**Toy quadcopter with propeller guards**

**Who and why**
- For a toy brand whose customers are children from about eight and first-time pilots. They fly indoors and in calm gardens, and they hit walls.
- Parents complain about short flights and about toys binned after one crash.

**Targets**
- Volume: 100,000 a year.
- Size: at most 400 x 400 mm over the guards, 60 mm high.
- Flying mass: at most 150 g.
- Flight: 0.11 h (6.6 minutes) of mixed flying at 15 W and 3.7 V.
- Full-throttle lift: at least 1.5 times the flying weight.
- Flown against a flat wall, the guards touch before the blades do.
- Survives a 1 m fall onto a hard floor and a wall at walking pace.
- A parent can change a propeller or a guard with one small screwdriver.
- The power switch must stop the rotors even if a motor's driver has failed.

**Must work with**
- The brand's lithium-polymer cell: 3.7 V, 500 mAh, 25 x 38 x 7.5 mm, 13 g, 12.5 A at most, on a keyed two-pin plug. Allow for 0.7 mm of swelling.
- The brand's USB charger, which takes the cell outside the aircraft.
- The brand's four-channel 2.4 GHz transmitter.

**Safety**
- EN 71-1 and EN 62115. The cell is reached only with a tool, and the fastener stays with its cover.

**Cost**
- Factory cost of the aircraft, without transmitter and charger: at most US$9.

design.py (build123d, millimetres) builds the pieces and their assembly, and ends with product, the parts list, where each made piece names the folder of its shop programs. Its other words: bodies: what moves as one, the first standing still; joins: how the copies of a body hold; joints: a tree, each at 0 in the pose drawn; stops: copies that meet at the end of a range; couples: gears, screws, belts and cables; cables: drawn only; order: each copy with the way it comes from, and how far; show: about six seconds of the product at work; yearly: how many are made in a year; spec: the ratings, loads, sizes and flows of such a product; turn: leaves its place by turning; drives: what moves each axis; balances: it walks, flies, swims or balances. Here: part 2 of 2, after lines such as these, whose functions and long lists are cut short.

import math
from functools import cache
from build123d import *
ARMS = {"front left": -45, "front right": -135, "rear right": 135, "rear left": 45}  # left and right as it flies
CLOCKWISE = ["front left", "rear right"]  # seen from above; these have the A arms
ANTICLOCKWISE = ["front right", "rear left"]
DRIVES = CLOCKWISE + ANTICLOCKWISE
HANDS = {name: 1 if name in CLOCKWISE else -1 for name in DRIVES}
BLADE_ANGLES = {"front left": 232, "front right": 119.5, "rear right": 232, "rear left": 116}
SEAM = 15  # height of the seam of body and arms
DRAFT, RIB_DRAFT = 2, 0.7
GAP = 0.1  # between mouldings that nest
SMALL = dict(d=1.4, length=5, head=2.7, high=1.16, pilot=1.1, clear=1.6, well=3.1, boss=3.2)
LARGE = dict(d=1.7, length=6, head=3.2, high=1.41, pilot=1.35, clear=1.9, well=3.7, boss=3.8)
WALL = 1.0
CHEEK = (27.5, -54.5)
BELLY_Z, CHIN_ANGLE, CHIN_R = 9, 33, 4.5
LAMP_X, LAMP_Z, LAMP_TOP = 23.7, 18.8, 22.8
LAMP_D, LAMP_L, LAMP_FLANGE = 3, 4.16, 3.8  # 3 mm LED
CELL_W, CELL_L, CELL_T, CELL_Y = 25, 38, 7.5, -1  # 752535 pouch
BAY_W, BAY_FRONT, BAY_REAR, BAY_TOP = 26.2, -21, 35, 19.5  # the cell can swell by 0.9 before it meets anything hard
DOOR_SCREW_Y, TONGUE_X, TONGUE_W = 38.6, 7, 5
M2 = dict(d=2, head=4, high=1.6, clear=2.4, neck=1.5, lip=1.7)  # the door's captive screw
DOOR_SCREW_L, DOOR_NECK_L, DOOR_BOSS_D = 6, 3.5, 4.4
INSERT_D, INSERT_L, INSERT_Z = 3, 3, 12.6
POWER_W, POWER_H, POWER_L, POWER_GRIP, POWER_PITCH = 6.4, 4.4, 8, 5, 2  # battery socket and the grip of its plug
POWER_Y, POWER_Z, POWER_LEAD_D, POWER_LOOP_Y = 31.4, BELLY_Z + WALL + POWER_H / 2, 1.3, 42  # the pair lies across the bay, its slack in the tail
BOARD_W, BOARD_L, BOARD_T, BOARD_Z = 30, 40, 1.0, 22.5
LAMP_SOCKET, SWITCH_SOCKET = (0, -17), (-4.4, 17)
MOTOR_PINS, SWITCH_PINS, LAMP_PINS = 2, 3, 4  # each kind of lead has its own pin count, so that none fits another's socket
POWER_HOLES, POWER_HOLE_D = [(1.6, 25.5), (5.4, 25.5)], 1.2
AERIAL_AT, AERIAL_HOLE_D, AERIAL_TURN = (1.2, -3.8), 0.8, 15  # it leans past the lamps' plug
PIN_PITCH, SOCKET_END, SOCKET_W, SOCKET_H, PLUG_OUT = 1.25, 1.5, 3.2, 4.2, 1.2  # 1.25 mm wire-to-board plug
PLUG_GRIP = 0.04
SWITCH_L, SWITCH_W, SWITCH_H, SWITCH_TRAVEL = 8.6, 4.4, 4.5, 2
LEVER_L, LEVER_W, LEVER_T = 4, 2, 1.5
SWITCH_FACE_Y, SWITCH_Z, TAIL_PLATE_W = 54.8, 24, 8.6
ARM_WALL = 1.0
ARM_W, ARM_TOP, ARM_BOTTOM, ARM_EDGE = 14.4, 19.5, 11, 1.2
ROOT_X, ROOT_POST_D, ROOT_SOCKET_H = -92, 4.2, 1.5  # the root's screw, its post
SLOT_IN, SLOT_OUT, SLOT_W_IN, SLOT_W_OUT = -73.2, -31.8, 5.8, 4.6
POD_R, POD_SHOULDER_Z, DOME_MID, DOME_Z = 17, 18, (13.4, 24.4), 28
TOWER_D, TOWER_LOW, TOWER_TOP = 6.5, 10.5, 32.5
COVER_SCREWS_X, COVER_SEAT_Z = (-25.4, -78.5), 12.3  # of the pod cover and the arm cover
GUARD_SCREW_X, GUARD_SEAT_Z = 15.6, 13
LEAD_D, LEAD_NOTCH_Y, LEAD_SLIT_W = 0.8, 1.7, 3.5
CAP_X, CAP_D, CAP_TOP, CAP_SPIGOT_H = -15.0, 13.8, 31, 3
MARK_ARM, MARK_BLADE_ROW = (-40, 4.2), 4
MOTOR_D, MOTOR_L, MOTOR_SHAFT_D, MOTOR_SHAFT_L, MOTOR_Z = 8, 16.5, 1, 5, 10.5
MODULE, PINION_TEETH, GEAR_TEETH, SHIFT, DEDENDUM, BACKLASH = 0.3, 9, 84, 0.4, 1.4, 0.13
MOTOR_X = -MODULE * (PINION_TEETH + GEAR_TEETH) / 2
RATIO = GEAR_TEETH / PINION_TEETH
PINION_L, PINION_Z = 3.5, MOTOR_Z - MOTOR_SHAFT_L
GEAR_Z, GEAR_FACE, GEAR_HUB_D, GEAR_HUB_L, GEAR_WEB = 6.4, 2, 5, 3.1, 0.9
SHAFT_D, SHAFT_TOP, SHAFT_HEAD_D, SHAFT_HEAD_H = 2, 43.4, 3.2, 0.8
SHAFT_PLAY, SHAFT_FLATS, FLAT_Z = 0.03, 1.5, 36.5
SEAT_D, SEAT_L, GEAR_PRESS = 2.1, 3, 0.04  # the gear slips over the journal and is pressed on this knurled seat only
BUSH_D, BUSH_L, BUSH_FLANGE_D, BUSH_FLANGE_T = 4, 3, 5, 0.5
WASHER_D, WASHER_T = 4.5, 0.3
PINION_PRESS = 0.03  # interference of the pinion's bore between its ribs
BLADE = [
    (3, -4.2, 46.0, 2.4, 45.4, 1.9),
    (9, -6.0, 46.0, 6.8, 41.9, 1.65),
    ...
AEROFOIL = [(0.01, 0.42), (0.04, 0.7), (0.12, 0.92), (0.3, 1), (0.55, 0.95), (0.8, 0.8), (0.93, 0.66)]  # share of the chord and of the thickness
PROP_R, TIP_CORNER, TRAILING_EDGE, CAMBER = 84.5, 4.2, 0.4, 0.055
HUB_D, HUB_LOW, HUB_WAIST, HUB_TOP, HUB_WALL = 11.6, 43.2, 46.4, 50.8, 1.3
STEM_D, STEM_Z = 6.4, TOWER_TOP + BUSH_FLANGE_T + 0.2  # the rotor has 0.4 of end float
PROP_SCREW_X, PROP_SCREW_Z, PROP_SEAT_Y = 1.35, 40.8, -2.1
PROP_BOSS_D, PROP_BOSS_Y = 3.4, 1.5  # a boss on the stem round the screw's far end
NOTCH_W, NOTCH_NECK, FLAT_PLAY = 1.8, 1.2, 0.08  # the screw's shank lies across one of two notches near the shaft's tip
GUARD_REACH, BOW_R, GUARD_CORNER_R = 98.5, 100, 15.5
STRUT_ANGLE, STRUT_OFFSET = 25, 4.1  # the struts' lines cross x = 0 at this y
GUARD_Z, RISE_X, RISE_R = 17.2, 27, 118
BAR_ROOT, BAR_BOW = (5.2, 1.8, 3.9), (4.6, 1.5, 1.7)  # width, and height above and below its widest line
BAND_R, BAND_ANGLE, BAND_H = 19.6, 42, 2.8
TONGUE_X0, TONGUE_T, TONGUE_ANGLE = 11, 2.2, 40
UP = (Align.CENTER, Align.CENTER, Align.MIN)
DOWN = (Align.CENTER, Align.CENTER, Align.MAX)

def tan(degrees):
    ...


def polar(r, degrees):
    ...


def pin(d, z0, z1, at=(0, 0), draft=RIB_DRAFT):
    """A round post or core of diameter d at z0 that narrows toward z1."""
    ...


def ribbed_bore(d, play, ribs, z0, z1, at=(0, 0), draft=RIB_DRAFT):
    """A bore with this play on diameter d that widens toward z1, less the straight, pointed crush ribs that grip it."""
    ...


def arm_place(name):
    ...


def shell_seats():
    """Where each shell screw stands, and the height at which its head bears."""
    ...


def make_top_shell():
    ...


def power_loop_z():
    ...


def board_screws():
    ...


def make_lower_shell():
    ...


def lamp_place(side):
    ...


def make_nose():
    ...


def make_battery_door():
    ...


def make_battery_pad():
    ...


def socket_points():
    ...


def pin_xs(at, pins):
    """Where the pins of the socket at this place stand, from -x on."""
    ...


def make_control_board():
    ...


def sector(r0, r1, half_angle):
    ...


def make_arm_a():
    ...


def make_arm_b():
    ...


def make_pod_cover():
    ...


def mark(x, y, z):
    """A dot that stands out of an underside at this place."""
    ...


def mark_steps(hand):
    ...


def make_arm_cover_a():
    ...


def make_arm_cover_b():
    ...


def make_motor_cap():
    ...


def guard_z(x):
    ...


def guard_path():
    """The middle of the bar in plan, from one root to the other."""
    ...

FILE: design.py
def bar_section(path, t):
    """An upright section of the bar: rounded, and grooved underneath."""
    middle, ahead = path.position_at(t), path.tangent_at(t)
    share = (middle.X / GUARD_REACH) ** 2
    width, high, deep = (root + (bow - root) * share for root, bow in zip(BAR_ROOT, BAR_BOW))
    half = [(0.36, 0.1), (0.51, -0.25), (0.58, -0.7), (0.75, -1), (0.91, -0.7), (0.97, -0.35), (1, 0), (0.93, 0.55), (0.58, 0.94)]
    shape = [(0, 0.35), *half, (0, 1), *[(-u, v) for u, v in half[::-1]]]
    across = Vector(-ahead.Y, ahead.X, 0)
    points = [middle + across * width / 2 * u + Vector(0, 0, guard_z(middle.X) + v * (high if v > 0 else deep)) for u, v in shape]
    return Face(Wire([Edge.make_spline(points, periodic=True, parameters=list(range(len(points) + 1)))]))


def make_guard():
    path, count = guard_path(), 40
    with BuildSketch() as root:
        add(sector(POD_R - 2, BAND_R, BAND_ANGLE))
        for side in (1, -1):
            with Locations(Location((POD_R, side * (STRUT_OFFSET + POD_R * tan(STRUT_ANGLE))), side * STRUT_ANGLE)):
                Rectangle(14, BAR_ROOT[0] - 1.6)
        fillet(root.vertices().filter_by(lambda v: abs(math.hypot(v.X, v.Y) - BAND_R) < 0.01 and 1 < abs(v.Y) < 11), 4)
    with BuildPart() as guard:
        loft([bar_section(path, k / count) for k in range(count + 1)])
        extrude(root.sketch.moved(Pos(0, 0, GUARD_Z - BAND_H / 2)), BAND_H)
        add(pin(2 * (POD_R + GAP), 0, DOME_Z, draft=0), mode=Mode.SUBTRACT)
        with BuildSketch(Plane.XY.offset(SEAM)):  # the tongue that the pod's halves clamp
            add(sector(1, BAND_R, TONGUE_ANGLE))
            Rectangle(2 * TONGUE_X0, 4 * POD_R, mode=Mode.SUBTRACT)
        extrude(amount=TONGUE_T)
        add(pin(SMALL["boss"] + GAP, SEAM, DOME_Z, (GUARD_SCREW_X, 0), 0), mode=Mode.SUBTRACT)  # for the arm's boss
    return guard.part


# ---------------------------------------------------------------- rotor


def blade_rows(count=25):
    """The blade's rows at even steps, on curves that never overshoot them, so that the loft doesn't ripple."""
    rates = [[(v - u) / (b[0] - a[0]) for u, v in zip(a, b)] for a, b in zip(BLADE, BLADE[1:])]
    slopes = [rates[0], *([2 * p * q / (p + q) if p * q > 0 else 0 for p, q in zip(a, b)] for a, b in zip(rates, rates[1:])), rates[-1]]
    rows = []
    for i in range(count):
        r = BLADE[0][0] + (BLADE[-1][0] - BLADE[0][0]) * i / (count - 1)
        k = max(k for k, row in enumerate(BLADE[:-1]) if row[0] <= r)
        h = BLADE[k + 1][0] - BLADE[k][0]
        t = (r - BLADE[k][0]) / h
        rows.append([a + t * t * (3 - 2 * t) * (b - a) + h * t * (1 - t) * ((1 - t) * p - t * q) for a, b, p, q in zip(BLADE[k], BLADE[k + 1], slopes[k], slopes[k + 1])])
    return rows


def camber_point(row, share, lift=0.0):
    """A blade section's middle line at this share of the chord from the leading edge, or lift above it."""
    r, y0, z0, y1, z1, _ = row
    return Vector(r, y0 + share * (y1 - y0), z0 + share * (z1 - z0) + 4 * share * (1 - share) * CAMBER * (y1 - y0) + lift)


def blade_section(row):
    """A cambered aerofoil: a round nose, thickest at a third of the chord, and a thin trailing edge."""
    thick = [(share, part * row[-1]) for share, part in AEROFOIL] + [(1, TRAILING_EDGE)]
    back, face = ([camber_point(row, share, side * t / 2) for share, t in thick] for side in (1, -1))
    along = [share**0.65 for share, _ in thick]
    skin = Edge.make_spline([*back[::-1], camber_point(row, 0), *face], parameters=[*[-s for s in along[::-1]], 0, *along])
    return Face(Wire([skin, Edge.make_line(face[-1], back[-1])]))


@cache
def blade():
    with BuildPart() as wing:
        loft([blade_section(row) for row in blade_rows()])
        with BuildSketch(Plane.XY.offset(STEM_Z)) as tip:
            (r0, lead0, _, trail0, *_), (r1, lead1, _, trail1, *_) = BLADE[-2:]
            inner = PROP_R - 14
            Polygon((inner, lead0 - 0.5), (PROP_R - 0.8, lead1 - 0.3), (PROP_R + 0.3, trail1 + 0.45), (inner, trail0 + 0.9), align=None)
            fillet(tip.vertices().sort_by(Axis.X)[-2:], TIP_CORNER)
            Rectangle(2 * inner + 2, 50)
        extrude(amount=HUB_TOP, mode=Mode.INTERSECT)
    return wing.part


def prop_screw_plane(hand=1):
    return Plane((hand * PROP_SCREW_X, PROP_SEAT_Y, PROP_SCREW_Z), x_dir=(1, 0, 0), z_dir=(0, -1, 0))


def prop_screw_core(hand=1, out=STEM_D):
    """The well for the screw's head, and its pilot right through the stem."""
    return (pin(SMALL["well"] - 0.1, 0, out, draft=-RIB_DRAFT) + pin(SMALL["pilot"] + 0.05, 0, PROP_SEAT_Y - PROP_BOSS_Y - PROP_BOSS_D / 2)).moved(prop_screw_plane(hand).location)


def prop_bore():  # with two flats
    with BuildPart() as bore:
        with Locations((0, 0, STEM_Z)):
            Cylinder((SHAFT_D + 0.05) / 2, SHAFT_TOP + 0.3 - STEM_Z, align=UP, rotation=(0, 0, 180))
        with Locations((0, 0, FLAT_Z + 0.3)), GridLocations(0, SHAFT_FLATS + FLAT_PLAY + 1, 1, 2):
            Box(SHAFT_D, 1, HUB_TOP, align=UP, mode=Mode.SUBTRACT)
        add([pin(SHAFT_FLATS, SHAFT_TOP, HUB_WAIST + 1.5, draft=1), pin(SHAFT_D + 0.7, STEM_Z, STEM_Z + 0.5, draft=40)])
    return bore.part


@cache
def propeller():
    """The clockwise propeller without its dots."""
    r = HUB_D / 2
    with BuildPart() as prop:
        add([blade(), blade().rotate(Axis.Z, 180)])
        with BuildSketch(Plane.XZ):
            with BuildLine():
                Polyline((0, HUB_TOP), (0, HUB_LOW), (r, HUB_LOW), (r - 0.05, HUB_WAIST))
                EllipticalCenterArc((0, HUB_WAIST), r - 0.05, HUB_TOP - HUB_WAIST, arc_size=90)
            make_face()
        revolve(axis=Axis.Z)
        with BuildSketch(Plane.XZ):  # cored out round the stem
            Polygon((STEM_D / 2, HUB_LOW), (r - HUB_WALL, HUB_LOW), (r - HUB_WALL - 0.1, HUB_WAIST + 0.8), (STEM_D / 2 + 0.1, HUB_WAIST + 1.6), align=None)
        revolve(axis=Axis.Z, mode=Mode.SUBTRACT)
        add(pin(STEM_D, HUB_LOW, STEM_Z, draft=1))
        add(pin(PROP_BOSS_D, HUB_WAIST + 1.6, PROP_SCREW_Z - SMALL["boss"] / 2, (PROP_SCREW_X, PROP_BOSS_Y)))
        add(prop_bore(), mode=Mode.SUBTRACT)
        add(prop_screw_core(), mode=Mode.SUBTRACT)
    return prop.part


def make_propeller(hand):
    row = BLADE[MARK_BLADE_ROW]
    x, y, z = camber_point(row, 0.3, -row[-1] / 2)
    with BuildPart() as prop:
        add(propeller() if hand > 0 else mirror(propeller(), Plane.YZ, mode=Mode.PRIVATE))
        add([mark(side * hand * (x + step), side * y, z) for step in mark_steps(hand) for side in (1, -1)])
    return prop.part


def make_propeller_cw():
    return make_propeller(1)


def make_propeller_ccw():
    return make_propeller(-1)


def involute_teeth(teeth, shift, backlash):
    """A spur gear's outline, 20 degrees, with a tooth on +x."""
    pitch, pressure = MODULE * teeth / 2, math.radians(20)
    base, tip, root = pitch * math.cos(pressure), pitch + MODULE * (1 + shift), pitch - MODULE * (DEDENDUM - shift)
    involute = lambda a: math.tan(a) - a
    thick = MODULE * (math.pi / 2 + 2 * shift * math.tan(pressure)) - backlash
    half = lambda r: math.degrees(thick / (2 * pitch) + involute(pressure) - involute(math.acos(min(base / r, 1))))
    radii = [max(base, root) + (tip - max(base, root)) * k for k in (0, 0.4, 1)]
    edges = []
    for k in range(teeth):
        at = 360 * k / teeth
        rise, fall = ([polar(r, at + side * half(r)) for r in radii[::-side]] for side in (-1, 1))
        before, after, following = polar(root, at - half(root)), polar(root, at + half(root)), polar(root, at + 360 / teeth - half(root))
        edges += [Edge.make_three_point_arc(*rise), Edge.make_line(rise[-1], fall[0]), Edge.make_three_point_arc(*fall), Edge.make_line(after, following)]
        if root < base:
            edges += [Edge.make_line(before, rise[0]), Edge.make_line(fall[-1], after)]
    return Face(Wire(edges))


def make_spur_gear():
    rim = MODULE * GEAR_TEETH / 2 - 1.5
    with BuildPart() as gear:
        extrude(involute_teeth(GEAR_TEETH, -SHIFT, BACKLASH), GEAR_FACE, dir=(0, 0, 1))
        add(pin(2 * rim, GEAR_FACE, GEAR_WEB, draft=DRAFT), mode=Mode.SUBTRACT)
        Cylinder(GEAR_HUB_D / 2, GEAR_HUB_L, align=UP)
        with PolarLocations(6.6, 5):
            Hole(2.8)
        Hole((SEAT_D - GEAR_PRESS) / 2)
        add(pin(SEAT_D + 0.4, 0, 0.3, draft=40), mode=Mode.SUBTRACT)
    return gear.part


def make_pinion():
    with BuildPart() as pinion:
        extrude(involute_teeth(PINION_TEETH, SHIFT, 0), PINION_L, dir=(0, 0, 1))
        add(ribbed_bore(MOTOR_SHAFT_D, -PINION_PRESS, 3, 0, PINION_L, draft=0), mode=Mode.SUBTRACT)
    return pinion.part


def make_rotor_shaft():  # its origin lies on top of the head
    length = SHAFT_TOP - GEAR_Z
    with BuildPart() as shaft:
        Cylinder((SHAFT_D - SHAFT_PLAY) / 2, length, align=UP)
        chamfer(shaft.edges().group_by(Axis.Z)[-1], 0.2)
        Cylinder(SEAT_D / 2, SEAT_L, align=UP)
        Cylinder(SHAFT_HEAD_D / 2, SHAFT_HEAD_H, align=DOWN)
        fillet(shaft.edges().group_by(Axis.Z)[0], 0.3)
        with Locations(*[(0, side * (SHAFT_FLATS + 1) / 2, FLAT_Z - GEAR_Z) for side in (1, -1)]):
            Box(SHAFT_D, 1, length, align=UP, mode=Mode.SUBTRACT)
        with Locations((0, 0, PROP_SCREW_Z - GEAR_Z)), GridLocations(NOTCH_NECK + 1, 0, 2, 1):
            Box(1, SHAFT_D, NOTCH_W, mode=Mode.SUBTRACT)
    return shaft.part


# ---------------------------------------------------------------- bought parts


def make_screw(screw):
    d, length, head, high = screw["d"], screw["length"], screw["head"], screw["high"]
    with BuildPart() as part:
        with BuildSketch(Plane.XZ):
            Polygon((0, -length), (0.15, -length), (d / 2, 0.8 * d - length), (d / 2, 0), (head / 2, 0), (head / 2, 0.58 * high), (0.35 * head, high), (0, high), align=None)
        revolve(axis=Axis.Z)
        with Locations((0, 0, high)), PolarLocations(0, 2, angular_range=180):
            Box(0.55 * head, 0.25 * d, 0.6 * high, align=DOWN, mode=Mode.SUBTRACT)
    return part.part


def make_door_screw():
    with BuildPart() as part:
        Cylinder(M2["d"] / 2, DOOR_SCREW_L, align=DOWN)
        chamfer(part.edges().group_by(Axis.Z)[0], 0.24)
        Cylinder(M2["d"] / 2, DOOR_NECK_L, align=DOWN, mode=Mode.SUBTRACT)
        Cylinder(M2["neck"] / 2, DOOR_NECK_L, align=DOWN)
        Cylinder(M2["head"] / 2, M2["high"], align=UP)
        fillet(part.edges().group_by(Axis.Z)[-1], 0.9)
        with Locations((0, 0, M2["high"])), PolarLocations(0, 2, angular_range=180):
            Box(0.55 * M2["head"], 0.25 * M2["d"], 0.6 * M2["high"], align=DOWN, mode=Mode.SUBTRACT)
    return part.part


def make_insert():
    with BuildPart() as insert:
        Cylinder(INSERT_D / 2, INSERT_L, align=DOWN)
        Hole(M2["d"] / 2)
    return insert.part


def make_bush():
    with BuildPart() as bush:
        Cylinder(BUSH_D / 2, BUSH_L - BUSH_FLANGE_T, align=DOWN)
        chamfer(bush.edges().group_by(Axis.Z)[0], 0.2)
        Cylinder(BUSH_FLANGE_D / 2, BUSH_FLANGE_T, align=UP)
        Hole((SHAFT_D + 0.01) / 2)
    return bush.part


def make_thrust_washer():
    with BuildPart() as washer:
        Cylinder(WASHER_D / 2, WASHER_T, align=UP)
        Hole((SHAFT_D + 0.1) / 2)
    return washer.part


def make_motor_can():
    with BuildPart() as can:
        Cylinder(MOTOR_D / 2, MOTOR_L, align=DOWN)
        fillet(can.edges().group_by(Axis.Z)[-1], 0.4)
        Cylinder(1.5, 0.5, align=UP)  # nose of the front bearing
        with Locations((0, 0, -MOTOR_L)):
            Cylinder(MOTOR_D / 2 - 0.5, 0.8, mode=Mode.SUBTRACT)  # the brush cap lies inside the rim
        with Locations((0, 0, 0.5)):
            Cylinder(MOTOR_SHAFT_D / 2 + 0.03, MOTOR_L - 1.5, align=DOWN, mode=Mode.SUBTRACT)
    return can.part


def make_motor_shaft():
    with BuildPart() as shaft:
        with Locations((0, 0, MOTOR_SHAFT_L)):
            Cylinder(MOTOR_SHAFT_D / 2, MOTOR_SHAFT_L + MOTOR_L - 3, align=DOWN)
        chamfer(shaft.edges().group_by(Axis.Z)[-1], 0.1)
    return shaft.part


def make_lamp():
    with BuildPart() as lamp:
        Cylinder(LAMP_D / 2, LAMP_L + 1, align=UP)
        fillet(lamp.edges().group_by(Axis.Z)[-1], LAMP_D / 2 - 0.05)
        Cylinder(LAMP_FLANGE / 2, 1, align=UP)
        with GridLocations(2.5, 0, 2, 1):
            Box(0.5, 0.5, 4, align=DOWN)
    return lamp.part


def make_switch_body():
    with BuildPart() as body:
        Box(SWITCH_L - 0.4, SWITCH_W - 0.4, SWITCH_H, align=UP)
        with Locations((0, 0, 0.8)):
            Box(SWITCH_L, SWITCH_W, SWITCH_H - 0.8, align=UP)  # steel frame
        with Locations((0, 0, SWITCH_H)):
            Box(LEVER_W + SWITCH_TRAVEL, LEVER_T + 0.2, 2, mode=Mode.SUBTRACT)
        with GridLocations(2, 0, 3, 1):
            Box(0.6, 0.4, 3.2, align=DOWN)
    return body.part


def make_switch_lever():  # at its off end
    with BuildPart() as lever:
        with Locations((-SWITCH_TRAVEL / 2, 0, SWITCH_H - 0.95)):
            Box(LEVER_W, LEVER_T, LEVER_L + 0.95, align=UP)
    return lever.part


def make_battery():
    with BuildPart() as cell:
        Box(CELL_W, CELL_L, CELL_T, align=UP)
        fillet(cell.edges().filter_by(Axis.Y), 2)
        chamfer(cell.faces().filter_by(Axis.Y).edges(), 0.4)
    return cell.part


def keyed(length, width):
    """A plug's section: two cut corners let it in one way only."""
    with BuildSketch(Plane.XY.offset(1.2)) as section:
        Rectangle(length - 1, width - 1)
        chamfer(section.vertices().group_by(Axis.Y)[-1], width / 5)
    return section.sketch


def make_housing(length, width, height, pins):
    """A plug's socket, open toward +z."""
    with BuildPart() as socket:
        Box(length, width, height, align=UP)
        if pins:
            with GridLocations(PIN_PITCH, 0, pins, 1):
                Box(0.3, 0.3, 2.3, align=DOWN)
        extrude(keyed(length, width), height, mode=Mode.SUBTRACT)
    return socket.part


def make_plug(length, width, height, out):
    """The plug of such a socket, in the socket's coordinates, with its grip."""
    with BuildPart() as plug:
        extrude(keyed(length + PLUG_GRIP, width + PLUG_GRIP), height - 1.2)
        with Locations((0, 0, height)):
            Box(length, width - 0.6, out, align=UP)
    return plug.part


def make_board_socket(pins):
    return make_housing((pins - 1) * PIN_PITCH + 2 * SOCKET_END, SOCKET_W, SOCKET_H, pins)


def make_board_plug(pins):
    return make_plug((pins - 1) * PIN_PITCH + 2 * SOCKET_END, SOCKET_W, SOCKET_H, PLUG_OUT)


def make_aerial():
    with BuildPart() as aerial:  # a quarter wave at 2.4 GHz
        with BuildLine(Plane.YZ) as wire:
            FilletPolyline((0, -1.5), (0, 4), (-8, 7), (-29, 3.5), radius=2.5)
        with BuildSketch(Plane.XY.offset(-1.5)):
            Circle(0.35)
        sweep(path=wire.line)
    return aerial.part


# ---------------------------------------------------------------- wiring


def lead(d, colour, corners, place=Location()):
    """A lead along these corners, bent at a little over three diameters."""
    radius, points = 3.1 * d, [(place * Pos(*corner)).position for corner in corners]
    ways = [(b - a).normalized() for a, b in zip(points, points[1:])]
    through = [(points[0], ways[0])]
    for corner, before, after in zip(points[1:], ways, ways[1:]):
        back = radius * tan(before.get_angle(after) / 2)
        through += [(corner - before * back, before), (corner + after * back, after)]
    through.append((points[-1], ways[-1]))
    return {"d": d, "finish": colour + " plastic", "through": [["frame", [round(v, 2) for v in p], [round(v, 3) for v in way]] for p, way in through]}


PLUG_TOP = BOARD_Z + BOARD_T + SOCKET_H + PLUG_OUT
LOOP_Z = PLUG_TOP + 3.2 * LEAD_D


def motor_leads(name, socket, colours):
    """From the motor's cap, down its slit, along one rail each, out of the arm's root and up to the plug."""
    rear, down, run_z = MOTOR_Z + MOTOR_L - 0.4, MOTOR_X - MOTOR_D / 2 - 0.75, SEAM + 1.2
    rail, rise = ARM_W / 2 - ARM_WALL - 1.2, ROOT_X - ARM_W / 2 - 2.8
    outward = math.copysign(PIN_PITCH / 2, socket[0])  # plus is the socket's outer pin
    pins = [((arm_place(name).inverse() * Pos(socket[0] + k * outward, socket[1], 0)).position, colour) for k, colour in zip((1, -1), colours)]
    leads = []
    for side, (end, colour) in zip((1, -1), sorted(pins, key=lambda one: -one[0].Y)):
        corners = [(MOTOR_X + 0.6, side * 1.2, rear), (MOTOR_X + 0.6, side * 1.2, rear + 2.7), (down, side * 0.5, rear + 2.7), (down, side * 0.5, run_z)]
        corners += [(down - 3.6, side * 1.6, run_z), (SLOT_OUT + 2, side * rail, run_z), (ROOT_X + 2, side * rail, run_z), (ROOT_X - 3.5, side * (LEAD_NOTCH_Y + 0.5), run_z)]
        corners += [(rise, side * LEAD_D, run_z), (rise, side * LEAD_D, LOOP_Z), (end.X, end.Y, LOOP_Z), (end.X, end.Y, PLUG_TOP)]
        leads.append(lead(LEAD_D, colour, corners, arm_place(name)))
    return leads


def lamp_leads(side):
    """Both lamps share one plug: plus on its outer pins, minus on the inner ones."""
    y, top = CHEEK[1] + 5, PLUG_TOP + 2
    leads = []
    for k, colour, x in zip((1, -1), ("red", "black"), pin_xs(LAMP_SOCKET, LAMP_PINS)[::-side]):
        z = LAMP_Z + k * 1.25
        corners = [(side * LAMP_X, y, z), (side * LAMP_X, y + 3, z), (x + side * 5, y + 7, z + 3), (x, LAMP_SOCKET[1] - 8, top), (x, LAMP_SOCKET[1], top), (x, LAMP_SOCKET[1], PLUG_TOP)]
        leads.append(lead(0.6, colour, corners))
    return leads


def switch_leads():
    """On the middle pin and the +x one of both switch and plug: the lever is off at -x, as drawn."""
    y, top = SWITCH_FACE_Y - SWITCH_H - 3.2, PLUG_TOP + 2
    ends = zip((0, 2), pin_xs(SWITCH_SOCKET, SWITCH_PINS)[1:], ("yellow", "red"))
    return [lead(0.6, colour, [(x, y, SWITCH_Z), (x, y - 4, SWITCH_Z), (to, SWITCH_SOCKET[1] + 8, top), (to, SWITCH_SOCKET[1], top), (to, SWITCH_SOCKET[1], PLUG_TOP)]) for x, to, colour in ends]


def battery_leads():
    """The cell's pair is about 30 long. The socket's pair loops through the tail: drawn out, it lets socket and plug hang 20 clear of the belly."""
    d, bend, top = POWER_LEAD_D, 3.2 * POWER_LEAD_D, power_loop_z()
    cell_end, cell_z, end = CELL_Y + CELL_L / 2, BAY_TOP - CELL_T / 2, (POWER_L + POWER_GRIP) / 2
    leads = []
    for k, colour, (x, hole_y) in zip((1, -1), ("black", "red"), POWER_HOLES):
        y, z = POWER_Y + k * POWER_PITCH / 2, cell_z + k * d
        back, loop_y, loop_z = y - 2 * bend + 0.05, POWER_LOOP_Y - k, top - (k > 0) * 2
        leads.append(lead(d, colour, [(-5 - k, cell_end, z), (-5 - k, back, z), (end + bend, back, z), (end + bend, y, POWER_Z), (end, y, POWER_Z)]))
        corners = [(-end, y, POWER_Z), (-end - bend, y, POWER_Z), (-end - bend, y, loop_z), (-end - bend, loop_y, loop_z), (x, loop_y, top)]
        leads.append(lead(d, colour, [*corners, (x, hole_y, top), (x, hole_y, BOARD_Z + BOARD_T)]))
    return leads


# ---------------------------------------------------------------- assembly

FLIP = Rot(180, 0, 0)


def rotor_place(name):
    return arm_place(name) * Rot(0, 0, BLADE_ANGLES[name] - ARMS[name])


def each_arm(place, names=DRIVES):
    return [arm_place(name) * place for name in names]


def socket_places():
    """The motors' sockets on the +x side face the other way, so that pin 1, plus, is the outer pin of all four."""
    return [Pos(x, y, BOARD_Z + BOARD_T) * Rot(0, 0, 180 * (x > 0)) for x, y in socket_points()]


MOTOR_PLACE = Pos(MOTOR_X, 0, MOTOR_Z) * FLIP
SWITCH_PLACE = Pos(0, SWITCH_FACE_Y - SWITCH_H, SWITCH_Z) * Rot(-90, 0, 0)
POWER_PLACE = Plane((-(POWER_L + POWER_GRIP) / 2, POWER_Y, POWER_Z), x_dir=(0, 1, 0), z_dir=(1, 0, 0)).location

if __name__ == "__main__":
    arm_a, arm_b, cover_a, cover_b = make_arm_a(), make_arm_b(), make_arm_cover_a(), make_arm_cover_b()
    pod_cover, cap, guard, propeller_cw, propeller_ccw = make_pod_cover(), make_motor_cap(), make_guard(), make_propeller_cw(), make_propeller_ccw()
    gear, pinion, shaft, bush, washer = make_spur_gear(), make_pinion(), make_rotor_shaft(), make_bush(), make_thrust_washer()
    can, motor_shaft, lamp = make_motor_can(), make_motor_shaft(), make_lamp()
    socket, plug = make_board_socket(MOTOR_PINS), make_board_plug(MOTOR_PINS)
    shell_screw, root_screw, door_screw = make_screw(LARGE), make_screw(LARGE), make_door_screw()
    cover_screw, board_screw, prop_screw = make_screw(SMALL), make_screw(SMALL), make_screw(SMALL)
    cover_seats = [Pos(x, 0, COVER_SEAT_Z) * FLIP for x in COVER_SCREWS_X] + [Pos(GUARD_SCREW_X, 0, GUARD_SEAT_Z) * FLIP]
    assembly = Compound(children=[
        Location() * make_lower_shell(),  # Lower shell-1
        Location() * make_top_shell(),  # Top shell-1
        Location() * make_nose(),  # Nose-1
        Location() * make_battery_door(),  # Battery door-1
        Pos(0, CELL_Y, BELLY_Z + WALL) * make_battery_pad(),  # Battery pad-1
        Pos(0, CELL_Y, BAY_TOP - CELL_T) * make_battery(),  # Battery-1
        POWER_PLACE * make_housing(POWER_W, POWER_H, POWER_L, 0),  # Battery socket-1
        POWER_PLACE * make_plug(POWER_W, POWER_H, POWER_L, POWER_GRIP),  # Battery plug-1
        Pos(0, 0, BOARD_Z) * make_control_board(),  # Control board-1
        Pos(*AERIAL_AT, BOARD_Z + BOARD_T) * Rot(0, 0, AERIAL_TURN) * make_aerial(),  # Aerial-1
        *[place * socket for place in socket_places()],  # Socket
        *[place * plug for place in socket_places()],  # Plug
        Pos(*SWITCH_SOCKET, BOARD_Z + BOARD_T) * make_board_socket(SWITCH_PINS),  # Switch socket-1
        Pos(*SWITCH_SOCKET, BOARD_Z + BOARD_T) * make_board_plug(SWITCH_PINS),  # Switch plug-1
        Pos(*LAMP_SOCKET, BOARD_Z + BOARD_T) * make_board_socket(LAMP_PINS),  # Lamp socket-1
        Pos(*LAMP_SOCKET, BOARD_Z + BOARD_T) * make_board_plug(LAMP_PINS),  # Lamp plug-1
        SWITCH_PLACE * make_switch_body(),  # Switch body-1
        SWITCH_PLACE * make_switch_lever(),  # Switch lever-1
        *[lamp_place(side) * Pos(0, 0, -1) * Rot(0, 0, 90) * lamp for side in (1, -1)],  # Lamp
        *[arm_place(name) * arm_a for name in CLOCKWISE],  # Arm A
        *[arm_place(name) * arm_b for name in ANTICLOCKWISE],  # Arm B
        *[arm_place(name) * cover_a for name in CLOCKWISE],  # Arm cover A
        *[arm_place(name) * cover_b for name in ANTICLOCKWISE],  # Arm cover B
        *[place * pod_cover for place in each_arm(Location())],  # Pod cover
        *[place * guard for place in each_arm(Location())],  # Guard
        *[place * cap for place in each_arm(Pos(CAP_X, 0, 0))],  # Motor cap
        *[place * can for place in each_arm(MOTOR_PLACE, CLOCKWISE)],  # Motor can
        *[place * motor_shaft for place in each_arm(MOTOR_PLACE, CLOCKWISE)],  # Motor shaft
        *[place * can for place in each_arm(MOTOR_PLACE, ANTICLOCKWISE)],  # Motor can CCW
        *[place * motor_shaft for place in each_arm(MOTOR_PLACE, ANTICLOCKWISE)],  # Motor shaft CCW
        *[place * pinion for place in each_arm(Pos(MOTOR_X, 0, PINION_Z))],  # Pinion
        *[place * gear for place in each_arm(Pos(0, 0, GEAR_Z) * Rot(0, 0, 180 / GEAR_TEETH))],  # Spur gear
        *[place * washer for place in each_arm(Pos(0, 0, GEAR_Z + GEAR_HUB_L))],  # Thrust washer
        *[place * bush for place in each_arm(Pos(0, 0, TOWER_LOW) * FLIP) + each_arm(Pos(0, 0, TOWER_TOP))],  # Bush
        *[rotor_place(name) * Pos(0, 0, GEAR_Z) * shaft for name in DRIVES],  # Rotor shaft
        *[rotor_place(name) * propeller_cw for name in CLOCKWISE],  # Propeller CW
        *[rotor_place(name) * propeller_ccw for name in ANTICLOCKWISE],  # Propeller CCW
        *[rotor_place(name) * prop_screw_plane(HANDS[name]).location * prop_screw for name in DRIVES],  # Propeller screw
        *[arm_place(name) * seat * cover_screw for name in DRIVES for seat in cover_seats],  # Cover screw

        *[place * root_screw for place in each_arm(Pos(ROOT_X, 0, ARM_TOP))],  # Root screw
        *[Pos(*at, z) * FLIP * shell_screw for at, z in shell_seats()],  # Shell screw
        *[Pos(*at, BOARD_Z + BOARD_T) * board_screw for at in board_screws()],  # Board screw
        Pos(0, DOOR_SCREW_Y, INSERT_Z) * FLIP * make_insert(),  # Insert-1
        Pos(0, DOOR_SCREW_Y, BELLY_Z) * FLIP * door_screw,  # Door screw-1
    ])


def made(folder, material="ABS", finish="#23231f plastic"):
    return {"folder": folder, "material": material, "finish": finish}


def bought(name, material, finish, grams):
    return {"bought": name, "material": material, "finish": finish, "grams": grams}


def copies(piece, count):
    return [f"{piece}-{k + 1}" for k in range(count)]


def arm_copy(piece, k):
    return f"{piece} {'AB'[k // 2]}-{k % 2 + 1}"


def propeller_copy(k):
    return f"Propeller {('CW', 'CCW')[k // 2]}-{k % 2 + 1}"


def motor_copy(part, k):
    return f"Motor {part}{('', ' CCW')[k // 2]}-{k % 2 + 1}"


def spot(place, *point):
    return [round(v, 3) for v in (place * Pos(*point)).position]


def drive_steps(k, name):
    """One arm is built aside with its drive, guard and covers."""
    n, above, below = k + 1, [0, 0, 1], [0, 0, -1]
    put = lambda copy, way, travel: {"put": [copy], "from": way, "travel": travel}
    return [
        {"group": f"motor {n}", "steps": [{"put": [motor_copy("can", k), motor_copy("shaft", k)]}, put(f"Pinion-{n}", below, 8)]},
        {"group": f"shaft {n}", "steps": [{"put": [f"Rotor shaft-{n}"]}, put(f"Spur gear-{n}", above, 45), put(f"Thrust washer-{n}", above, 45)]},
        {"group": f"arm {n}", "steps": [
            {"put": [arm_copy("Arm", k)]},
            put(f"Bush-{n}", below, 8),
            put(f"Bush-{n + 4}", above, 8),
            put(f"@motor {n}", above, 35),
            put(f"Motor cap-{n}", above, 20),
            put(f"@shaft {n}", below, 45),
            {"put": [f"Guard-{n}"], "path": [[0, 0, -3], [*polar(15, ARMS[name]), 0]]},
            put(arm_copy("Arm cover", k), below, 20),
            put(f"Pod cover-{n}", below, 20),
            {"put": copies("Cover screw", 12)[3 * k : 3 * n], "from": below, "travel": 20},
        ]},
    ]


def propeller_steps(k, name):
    return [
        {"put": [propeller_copy(k)], "from": [0, 0, 1], "travel": 25},
        {"put": [f"Propeller screw-{k + 1}"], "from": [*polar(1, BLADE_ANGLES[name] - 90), 0], "travel": 8},
    ]


def spin(climb, roll=0, yaw=0):
    """The rotors' angles after so many turns; roll speeds one side up, yaw one diagonal."""
    turns = lambda name: climb + roll * (1 if "left" in name else -1) + yaw * (1 if name in CLOCKWISE else -1)
    return {f"rotor {name}": 360 * turns(name) * (-1 if name in CLOCKWISE else 1) for name in DRIVES}


MOTOR = "coreless motor 8 x 16.5, shaft 1, 3.7 V, 50000 rpm, 2 A running, 0.7 ohm"
MOTOR_CW, MOTOR_CCW = MOTOR + ", clockwise, plus red, minus blue", MOTOR + ", anticlockwise, plus white, minus black"  # seen from the shaft's end
SWITCH = "slide switch SPDT, 8.6 x 4.4, 2 mm travel, lever 4"
SMALL_SCREW, LARGE_SCREW = (f"TAPPING {screw['d']}x{screw['length']}" for screw in (SMALL, LARGE))
GLOSS = "#141413 plastic"
SOCKETS = [*copies("Socket", 4), "Switch socket-1", "Lamp socket-1"]
PLUGS = [*copies("Plug", 4), "Switch plug-1", "Lamp plug-1"]

product = {
    "name": "Toy quadcopter with propeller guards",
    "yearly": 100000,
    "pieces": {
        "Lower shell": made("lower_shell"),
        "Top shell": made("top_shell"),
        "Nose": made("nose", finish=GLOSS),
        "Battery door": made("battery_door"),
        "Battery pad": made("battery_pad", "foam", "black foam"),
        "Control board": made("control_board", "FR4", "green"),
        "Arm A": made("arm_a"),
        "Arm B": made("arm_b"),
        "Arm cover A": made("arm_cover_a"),
        "Arm cover B": made("arm_cover_b"),
        "Pod cover": made("pod_cover"),
        "Motor cap": made("motor_cap", finish=GLOSS),
        "Guard": made("guard", "PP"),
        "Propeller CW": made("propeller_cw", "PP"),
        "Propeller CCW": made("propeller_ccw", "PP"),
        "Spur gear": made("spur_gear", "acetal (POM)", "white plastic"),
        "Pinion": made("pinion", "PA6", "#e0a030 plastic"),
        "Rotor shaft": made("rotor_shaft", "stainless steel 304", "stainless steel"),
        "Motor can": bought(MOTOR_CW, "steel, nickel plated", "nickel", 4.05),
        "Motor shaft": bought(MOTOR_CW, "stainless steel", "steel", 0.15),
        "Motor can CCW": bought(MOTOR_CCW, "steel, nickel plated", "nickel", 4.05),
        "Motor shaft CCW": bought(MOTOR_CCW, "stainless steel", "steel", 0.15),
        "Bush": bought("flanged sintered bush 2 x 4 x 3, flange 5 x 0.5, oiled", "sintered bronze", "bronze", 0.2),
        "Thrust washer": bought("shim ring 2 x 4.5 x 0.3, steel", "steel", "steel", 0.03),
        "Battery": bought("lithium polymer pouch cell 752535, 3.7 V, 500 mAh, 25C, with protection board and thermistor", "cell in aluminium foil", "aluminium", 13),
        "Battery plug": bought("battery plug, 2 pins, 2 mm pitch, keyed, 9 A", "PA6", "white plastic", 0.2),
        "Battery socket": bought("battery socket for a lead, 2 pins, 2 mm pitch, keyed, 9 A", "PA6", "white plastic", 0.25),
        "Socket": bought("board socket, 2 pins, 1.25 mm pitch, keyed, 2 A", "PA6", "white plastic", 0.05),
        "Plug": bought("crimp plug, 2 pins, 1.25 mm pitch, keyed, 2 A", "PA6", "white plastic", 0.04),
        "Switch socket": bought("board socket, 3 pins, 1.25 mm pitch, keyed, 2 A", "PA6", "white plastic", 0.07),
        "Switch plug": bought("crimp plug, 3 pins, 1.25 mm pitch, keyed, 2 A", "PA6", "white plastic", 0.05),
        "Lamp socket": bought("board socket, 4 pins, 1.25 mm pitch, keyed, 2 A", "PA6", "white plastic", 0.09),
        "Lamp plug": bought("crimp plug, 4 pins, 1.25 mm pitch, keyed, 2 A", "PA6", "white plastic", 0.07),
        "Aerial": bought("wire aerial, 2.4 GHz, 31 mm, insulated", "copper", "white plastic", 0.04),
        "Switch body": bought(SWITCH, "zinc steel", "zinc steel", 0.37),
        "Switch lever": bought(SWITCH, "pom", "black plastic", 0.04),
        "Lamp": {"bought": "LED 3", "finish": "white plastic"},
        "Propeller screw": {"bought": SMALL_SCREW, "finish": "blackened steel"},
        "Cover screw": {"bought": SMALL_SCREW},
        "Board screw": {"bought": SMALL_SCREW},
        "Root screw": {"bought": LARGE_SCREW},
        "Shell screw": {"bought": LARGE_SCREW},
        "Door screw": {
            **bought(f"captive pan head screw M2 x {DOOR_SCREW_L}, cross recess, neck 1.5 x {DOOR_NECK_L}, with a nylon locking patch", "steel", "zinc steel", 0.23),
            "threads": [{"male": True, "d": M2["d"], "pitch": 0.4, "from": [0, 0, -DOOR_NECK_L], "to": [0, 0, -DOOR_SCREW_L]}],
        },
        "Insert": {"bought": f"INSERT M2x{INSERT_L}"},  # the door is opened for every charge
    },
    "bodies": {
        "frame": ["Lower shell-1"],
        **{f"rotor {name}": [propeller_copy(k), *[f"{piece}-{k + 1}" for piece in ("Rotor shaft", "Spur gear", "Thrust washer", "Propeller screw")]] for k, name in enumerate(DRIVES)},
        **{f"motor {name}": [motor_copy("shaft", k), f"Pinion-{k + 1}"] for k, name in enumerate(DRIVES)},
        "lever": ["Switch lever-1"],
    },
    "joins": [
        # motors and pinions grip by crush ribs and the gears by a knurl; each cap also clicks into two windows
        *[[copy, arm_copy("Arm", k), "press"] for k in range(4) for copy in (f"Bush-{k + 1}", f"Bush-{k + 5}", motor_copy("can", k), f"Motor cap-{k + 1}")],
        *[[f"Spur gear-{n}", f"Rotor shaft-{n}", "press"] for n in range(1, 5)],
        *[[f"Pinion-{k + 1}", motor_copy("shaft", k), "press"] for k in range(4)],
        *[[copy, "Nose-1", "glue"] for copy in copies("Lamp", 2)],
        *[[copy, "Control board-1", "solder"] for copy in [*SOCKETS, "Aerial-1"]],
        *[[a, b, "press"] for a, b in zip(PLUGS, SOCKETS)],  # plugs hold by their sprung contacts and pull out by hand
        ["Battery plug-1", "Battery socket-1", "press"],
        ["Insert-1", "Lower shell-1", "press"],  # knurled, and melted in
        ["Battery pad-1", "Battery door-1", "glue"],  # self-adhesive
    ],
    "joints": [
        *[{"name": f"rotor {name}", "type": "hinge", "on": "frame", "moves": f"rotor {name}", "at": spot(arm_place(name), 0, 0, TOWER_TOP), "axis": [0, 0, 1]} for name in DRIVES],
        *[{"name": f"motor {name}", "type": "hinge", "on": "frame", "moves": f"motor {name}", "at": spot(arm_place(name), MOTOR_X, 0, MOTOR_Z), "axis": [0, 0, 1]} for name in DRIVES],
        {"name": "power", "type": "slide", "on": "frame", "moves": "lever", "at": [0, SWITCH_FACE_Y, SWITCH_Z], "axis": [1, 0, 0], "range": [0, SWITCH_TRAVEL]},
    ],
    "stops": [{"joint": "power", "at": at, "between": ["Switch lever-1", "Switch body-1"]} for at in (0, SWITCH_TRAVEL)],
    "couples": [{"follows": f"motor {name}", "drive": f"rotor {name}", "ratio": -RATIO, "between": [f"Pinion-{k + 1}", f"Spur gear-{k + 1}"]} for k, name in enumerate(DRIVES)],
    # 0.7 mN m for each ampere, 0.15 A idle, 90% through the gears: 5 mN m at 1 A, 10 at 1.85 A
    "drives": [{"joint": f"rotor {name}", "by": [motor_copy("can", k), motor_copy("shaft", k)], "rated": 0.005, "peak": 0.01, "speed": 25800, "brake": False} for k, name in enumerate(DRIVES)],
    "balances": True,
    # Rails
    #   CELL, 3.7 V, 12.5 A at most, behind its protection board: 9 A plug and socket, two 24 AWG leads soldered to J1 on the board
    #   VBAT, 3.7 V, 3.8 A in hover, 7.4 A at full throttle: from CELL through the main switch Q6 (35 A) and the shunt R11, poured copper to the four motor sockets
    #   SWITCHED, 3.7 V, 60 mA: from CELL through the slide switch on the three-pin J8, for the regulator and the lamps
    #   3.0 V, 40 mA: regulator U4, for the processor U1, the inertial sensor U2, the receiver U3 with its aerial, and the shunt's amplifier U5
    # Stop: SWITCHED holds Q6 on through Q7, so the open slide switch cuts VBAT, also from a motor whose driver has failed
    # Motors: Q1 to Q4 (5.7 A, 30 A in a pulse) with their flywheel diodes, sockets J2 to J5, two 28 AWG leads each through the arm's rails.
    #   All four sockets have plus on pin 1; the two hands of motor give the two directions
    #   A motor takes 1.85 A at full throttle, and its duty is ramped so that it starts on 2 A at most. Blocked, it takes 6 A (4.2 V on 0.7 ohm):
    #   U1 reads the motors' current at the shunt R11 through U5 (0.25 V an ampere) and stops all four within 20 ms when that is 1.5 A more than their duties account for.
    #   Such a pulse warms a lead or a plug's contact by under 2 K
    # Lamps, 10 mA each: Q5, both on the four-pin socket J6. There is no brake, encoder or fan
    "cables": [
        *[one for name, at in zip(ARMS, socket_points()) for one in motor_leads(name, at, ("red", "blue") if name in CLOCKWISE else ("white", "black"))],
        *lamp_leads(1),
        *lamp_leads(-1),
        *switch_leads(),
        *battery_leads(),
    ],
    "order": [
        *[step for k, name in enumerate(DRIVES) for step in drive_steps(k, name)],
        {"group": "board", "steps": [{"put": ["Control board-1"]}, {"put": [*SOCKETS, "Aerial-1"], "from": [0, 0, 1], "travel": 8}]},
        {"group": "nose", "steps": [{"put": ["Nose-1"]}, {"put": copies("Lamp", 2), "from": [0, 1, 0], "travel": 8}]},
        {"group": "door", "steps": [{"put": ["Battery door-1"]}, {"put": ["Battery pad-1"], "from": [0, 0, 1], "travel": 5}]},
        {"put": ["Lower shell-1"]},
        {"put": ["Insert-1"], "from": [0, 0, -1], "travel": 8},
        {"put": ["Switch body-1", "Switch lever-1"], "from": [0, 0, 1], "travel": 15},
        {"put": ["@nose"], "from": [0, 0, 1], "travel": 15},
        *[{"put": [f"@arm {n}"], "from": [0, 0, 1], "travel": 25} for n in range(1, 5)],
        {"put": copies("Root screw", 4), "from": [0, 0, 1], "travel": 12},
        {"put": ["@board"], "from": [0, 0, 1], "travel": 12},
        {"put": copies("Board screw", 4), "from": [0, 0, 1], "travel": 12},
        {"put": PLUGS, "from": [0, 0, 1], "travel": 10},  # each comes on the leads of its motor, lamp or switch
        {"put": ["Top shell-1"], "from": [0, 0, 1], "travel": 30},
        {"put": copies("Shell screw", 4), "from": [0, 0, -1], "travel": 30},
        *[step for k, name in enumerate(DRIVES) for step in propeller_steps(k, name)],
        # socket and plug hang on the board's and the cell's leads; they are joined outside the bay and laid in behind the cell
        {"group": "power", "steps": [{"put": ["Battery socket-1"]}, {"put": ["Battery plug-1"], "from": [1, 0, 0], "travel": 10}]},
        {"put": ["Battery-1"], "from": [0, 0, -1], "travel": 20},
        {"put": ["@power"], "from": [0, 0, -1], "travel": 20},
        {"put": ["@door"], "turn": {"at": [0, BAY_FRONT, BELLY_Z + WALL], "axis": [1, 0, 0], "angle": -25}, "path": [[0, 4, -2], [0, 0, -20]]},
        {"put": ["Door screw-1"], "from": [0, 0, -1], "travel": 15},
    ],
    "show": [
        {"move": {"power": SWITCH_TRAVEL}, "seconds": 0.5},
        {"light": True, "seconds": 0.5},
        {"move": spin(2), "seconds": 1.5},
        {"move": spin(7), "seconds": 1.5, "steady": True},
        {"move": spin(11, roll=1), "seconds": 1, "steady": True},
        {"move": spin(15, roll=1, yaw=1), "seconds": 1, "steady": True},
    ],
    "spec": {
        "volts": 3.7,
        "watts": 15,
        "run_hours": 0.11,
        "grams": 137,
        "loads": [{"on": propeller_copy(0), "newtons": 0.5, "way": [0, 0, 1]}, {"joint": "rotor front left", "newton_metres": 0.01}],  # one rotor at full throttle
    },
}
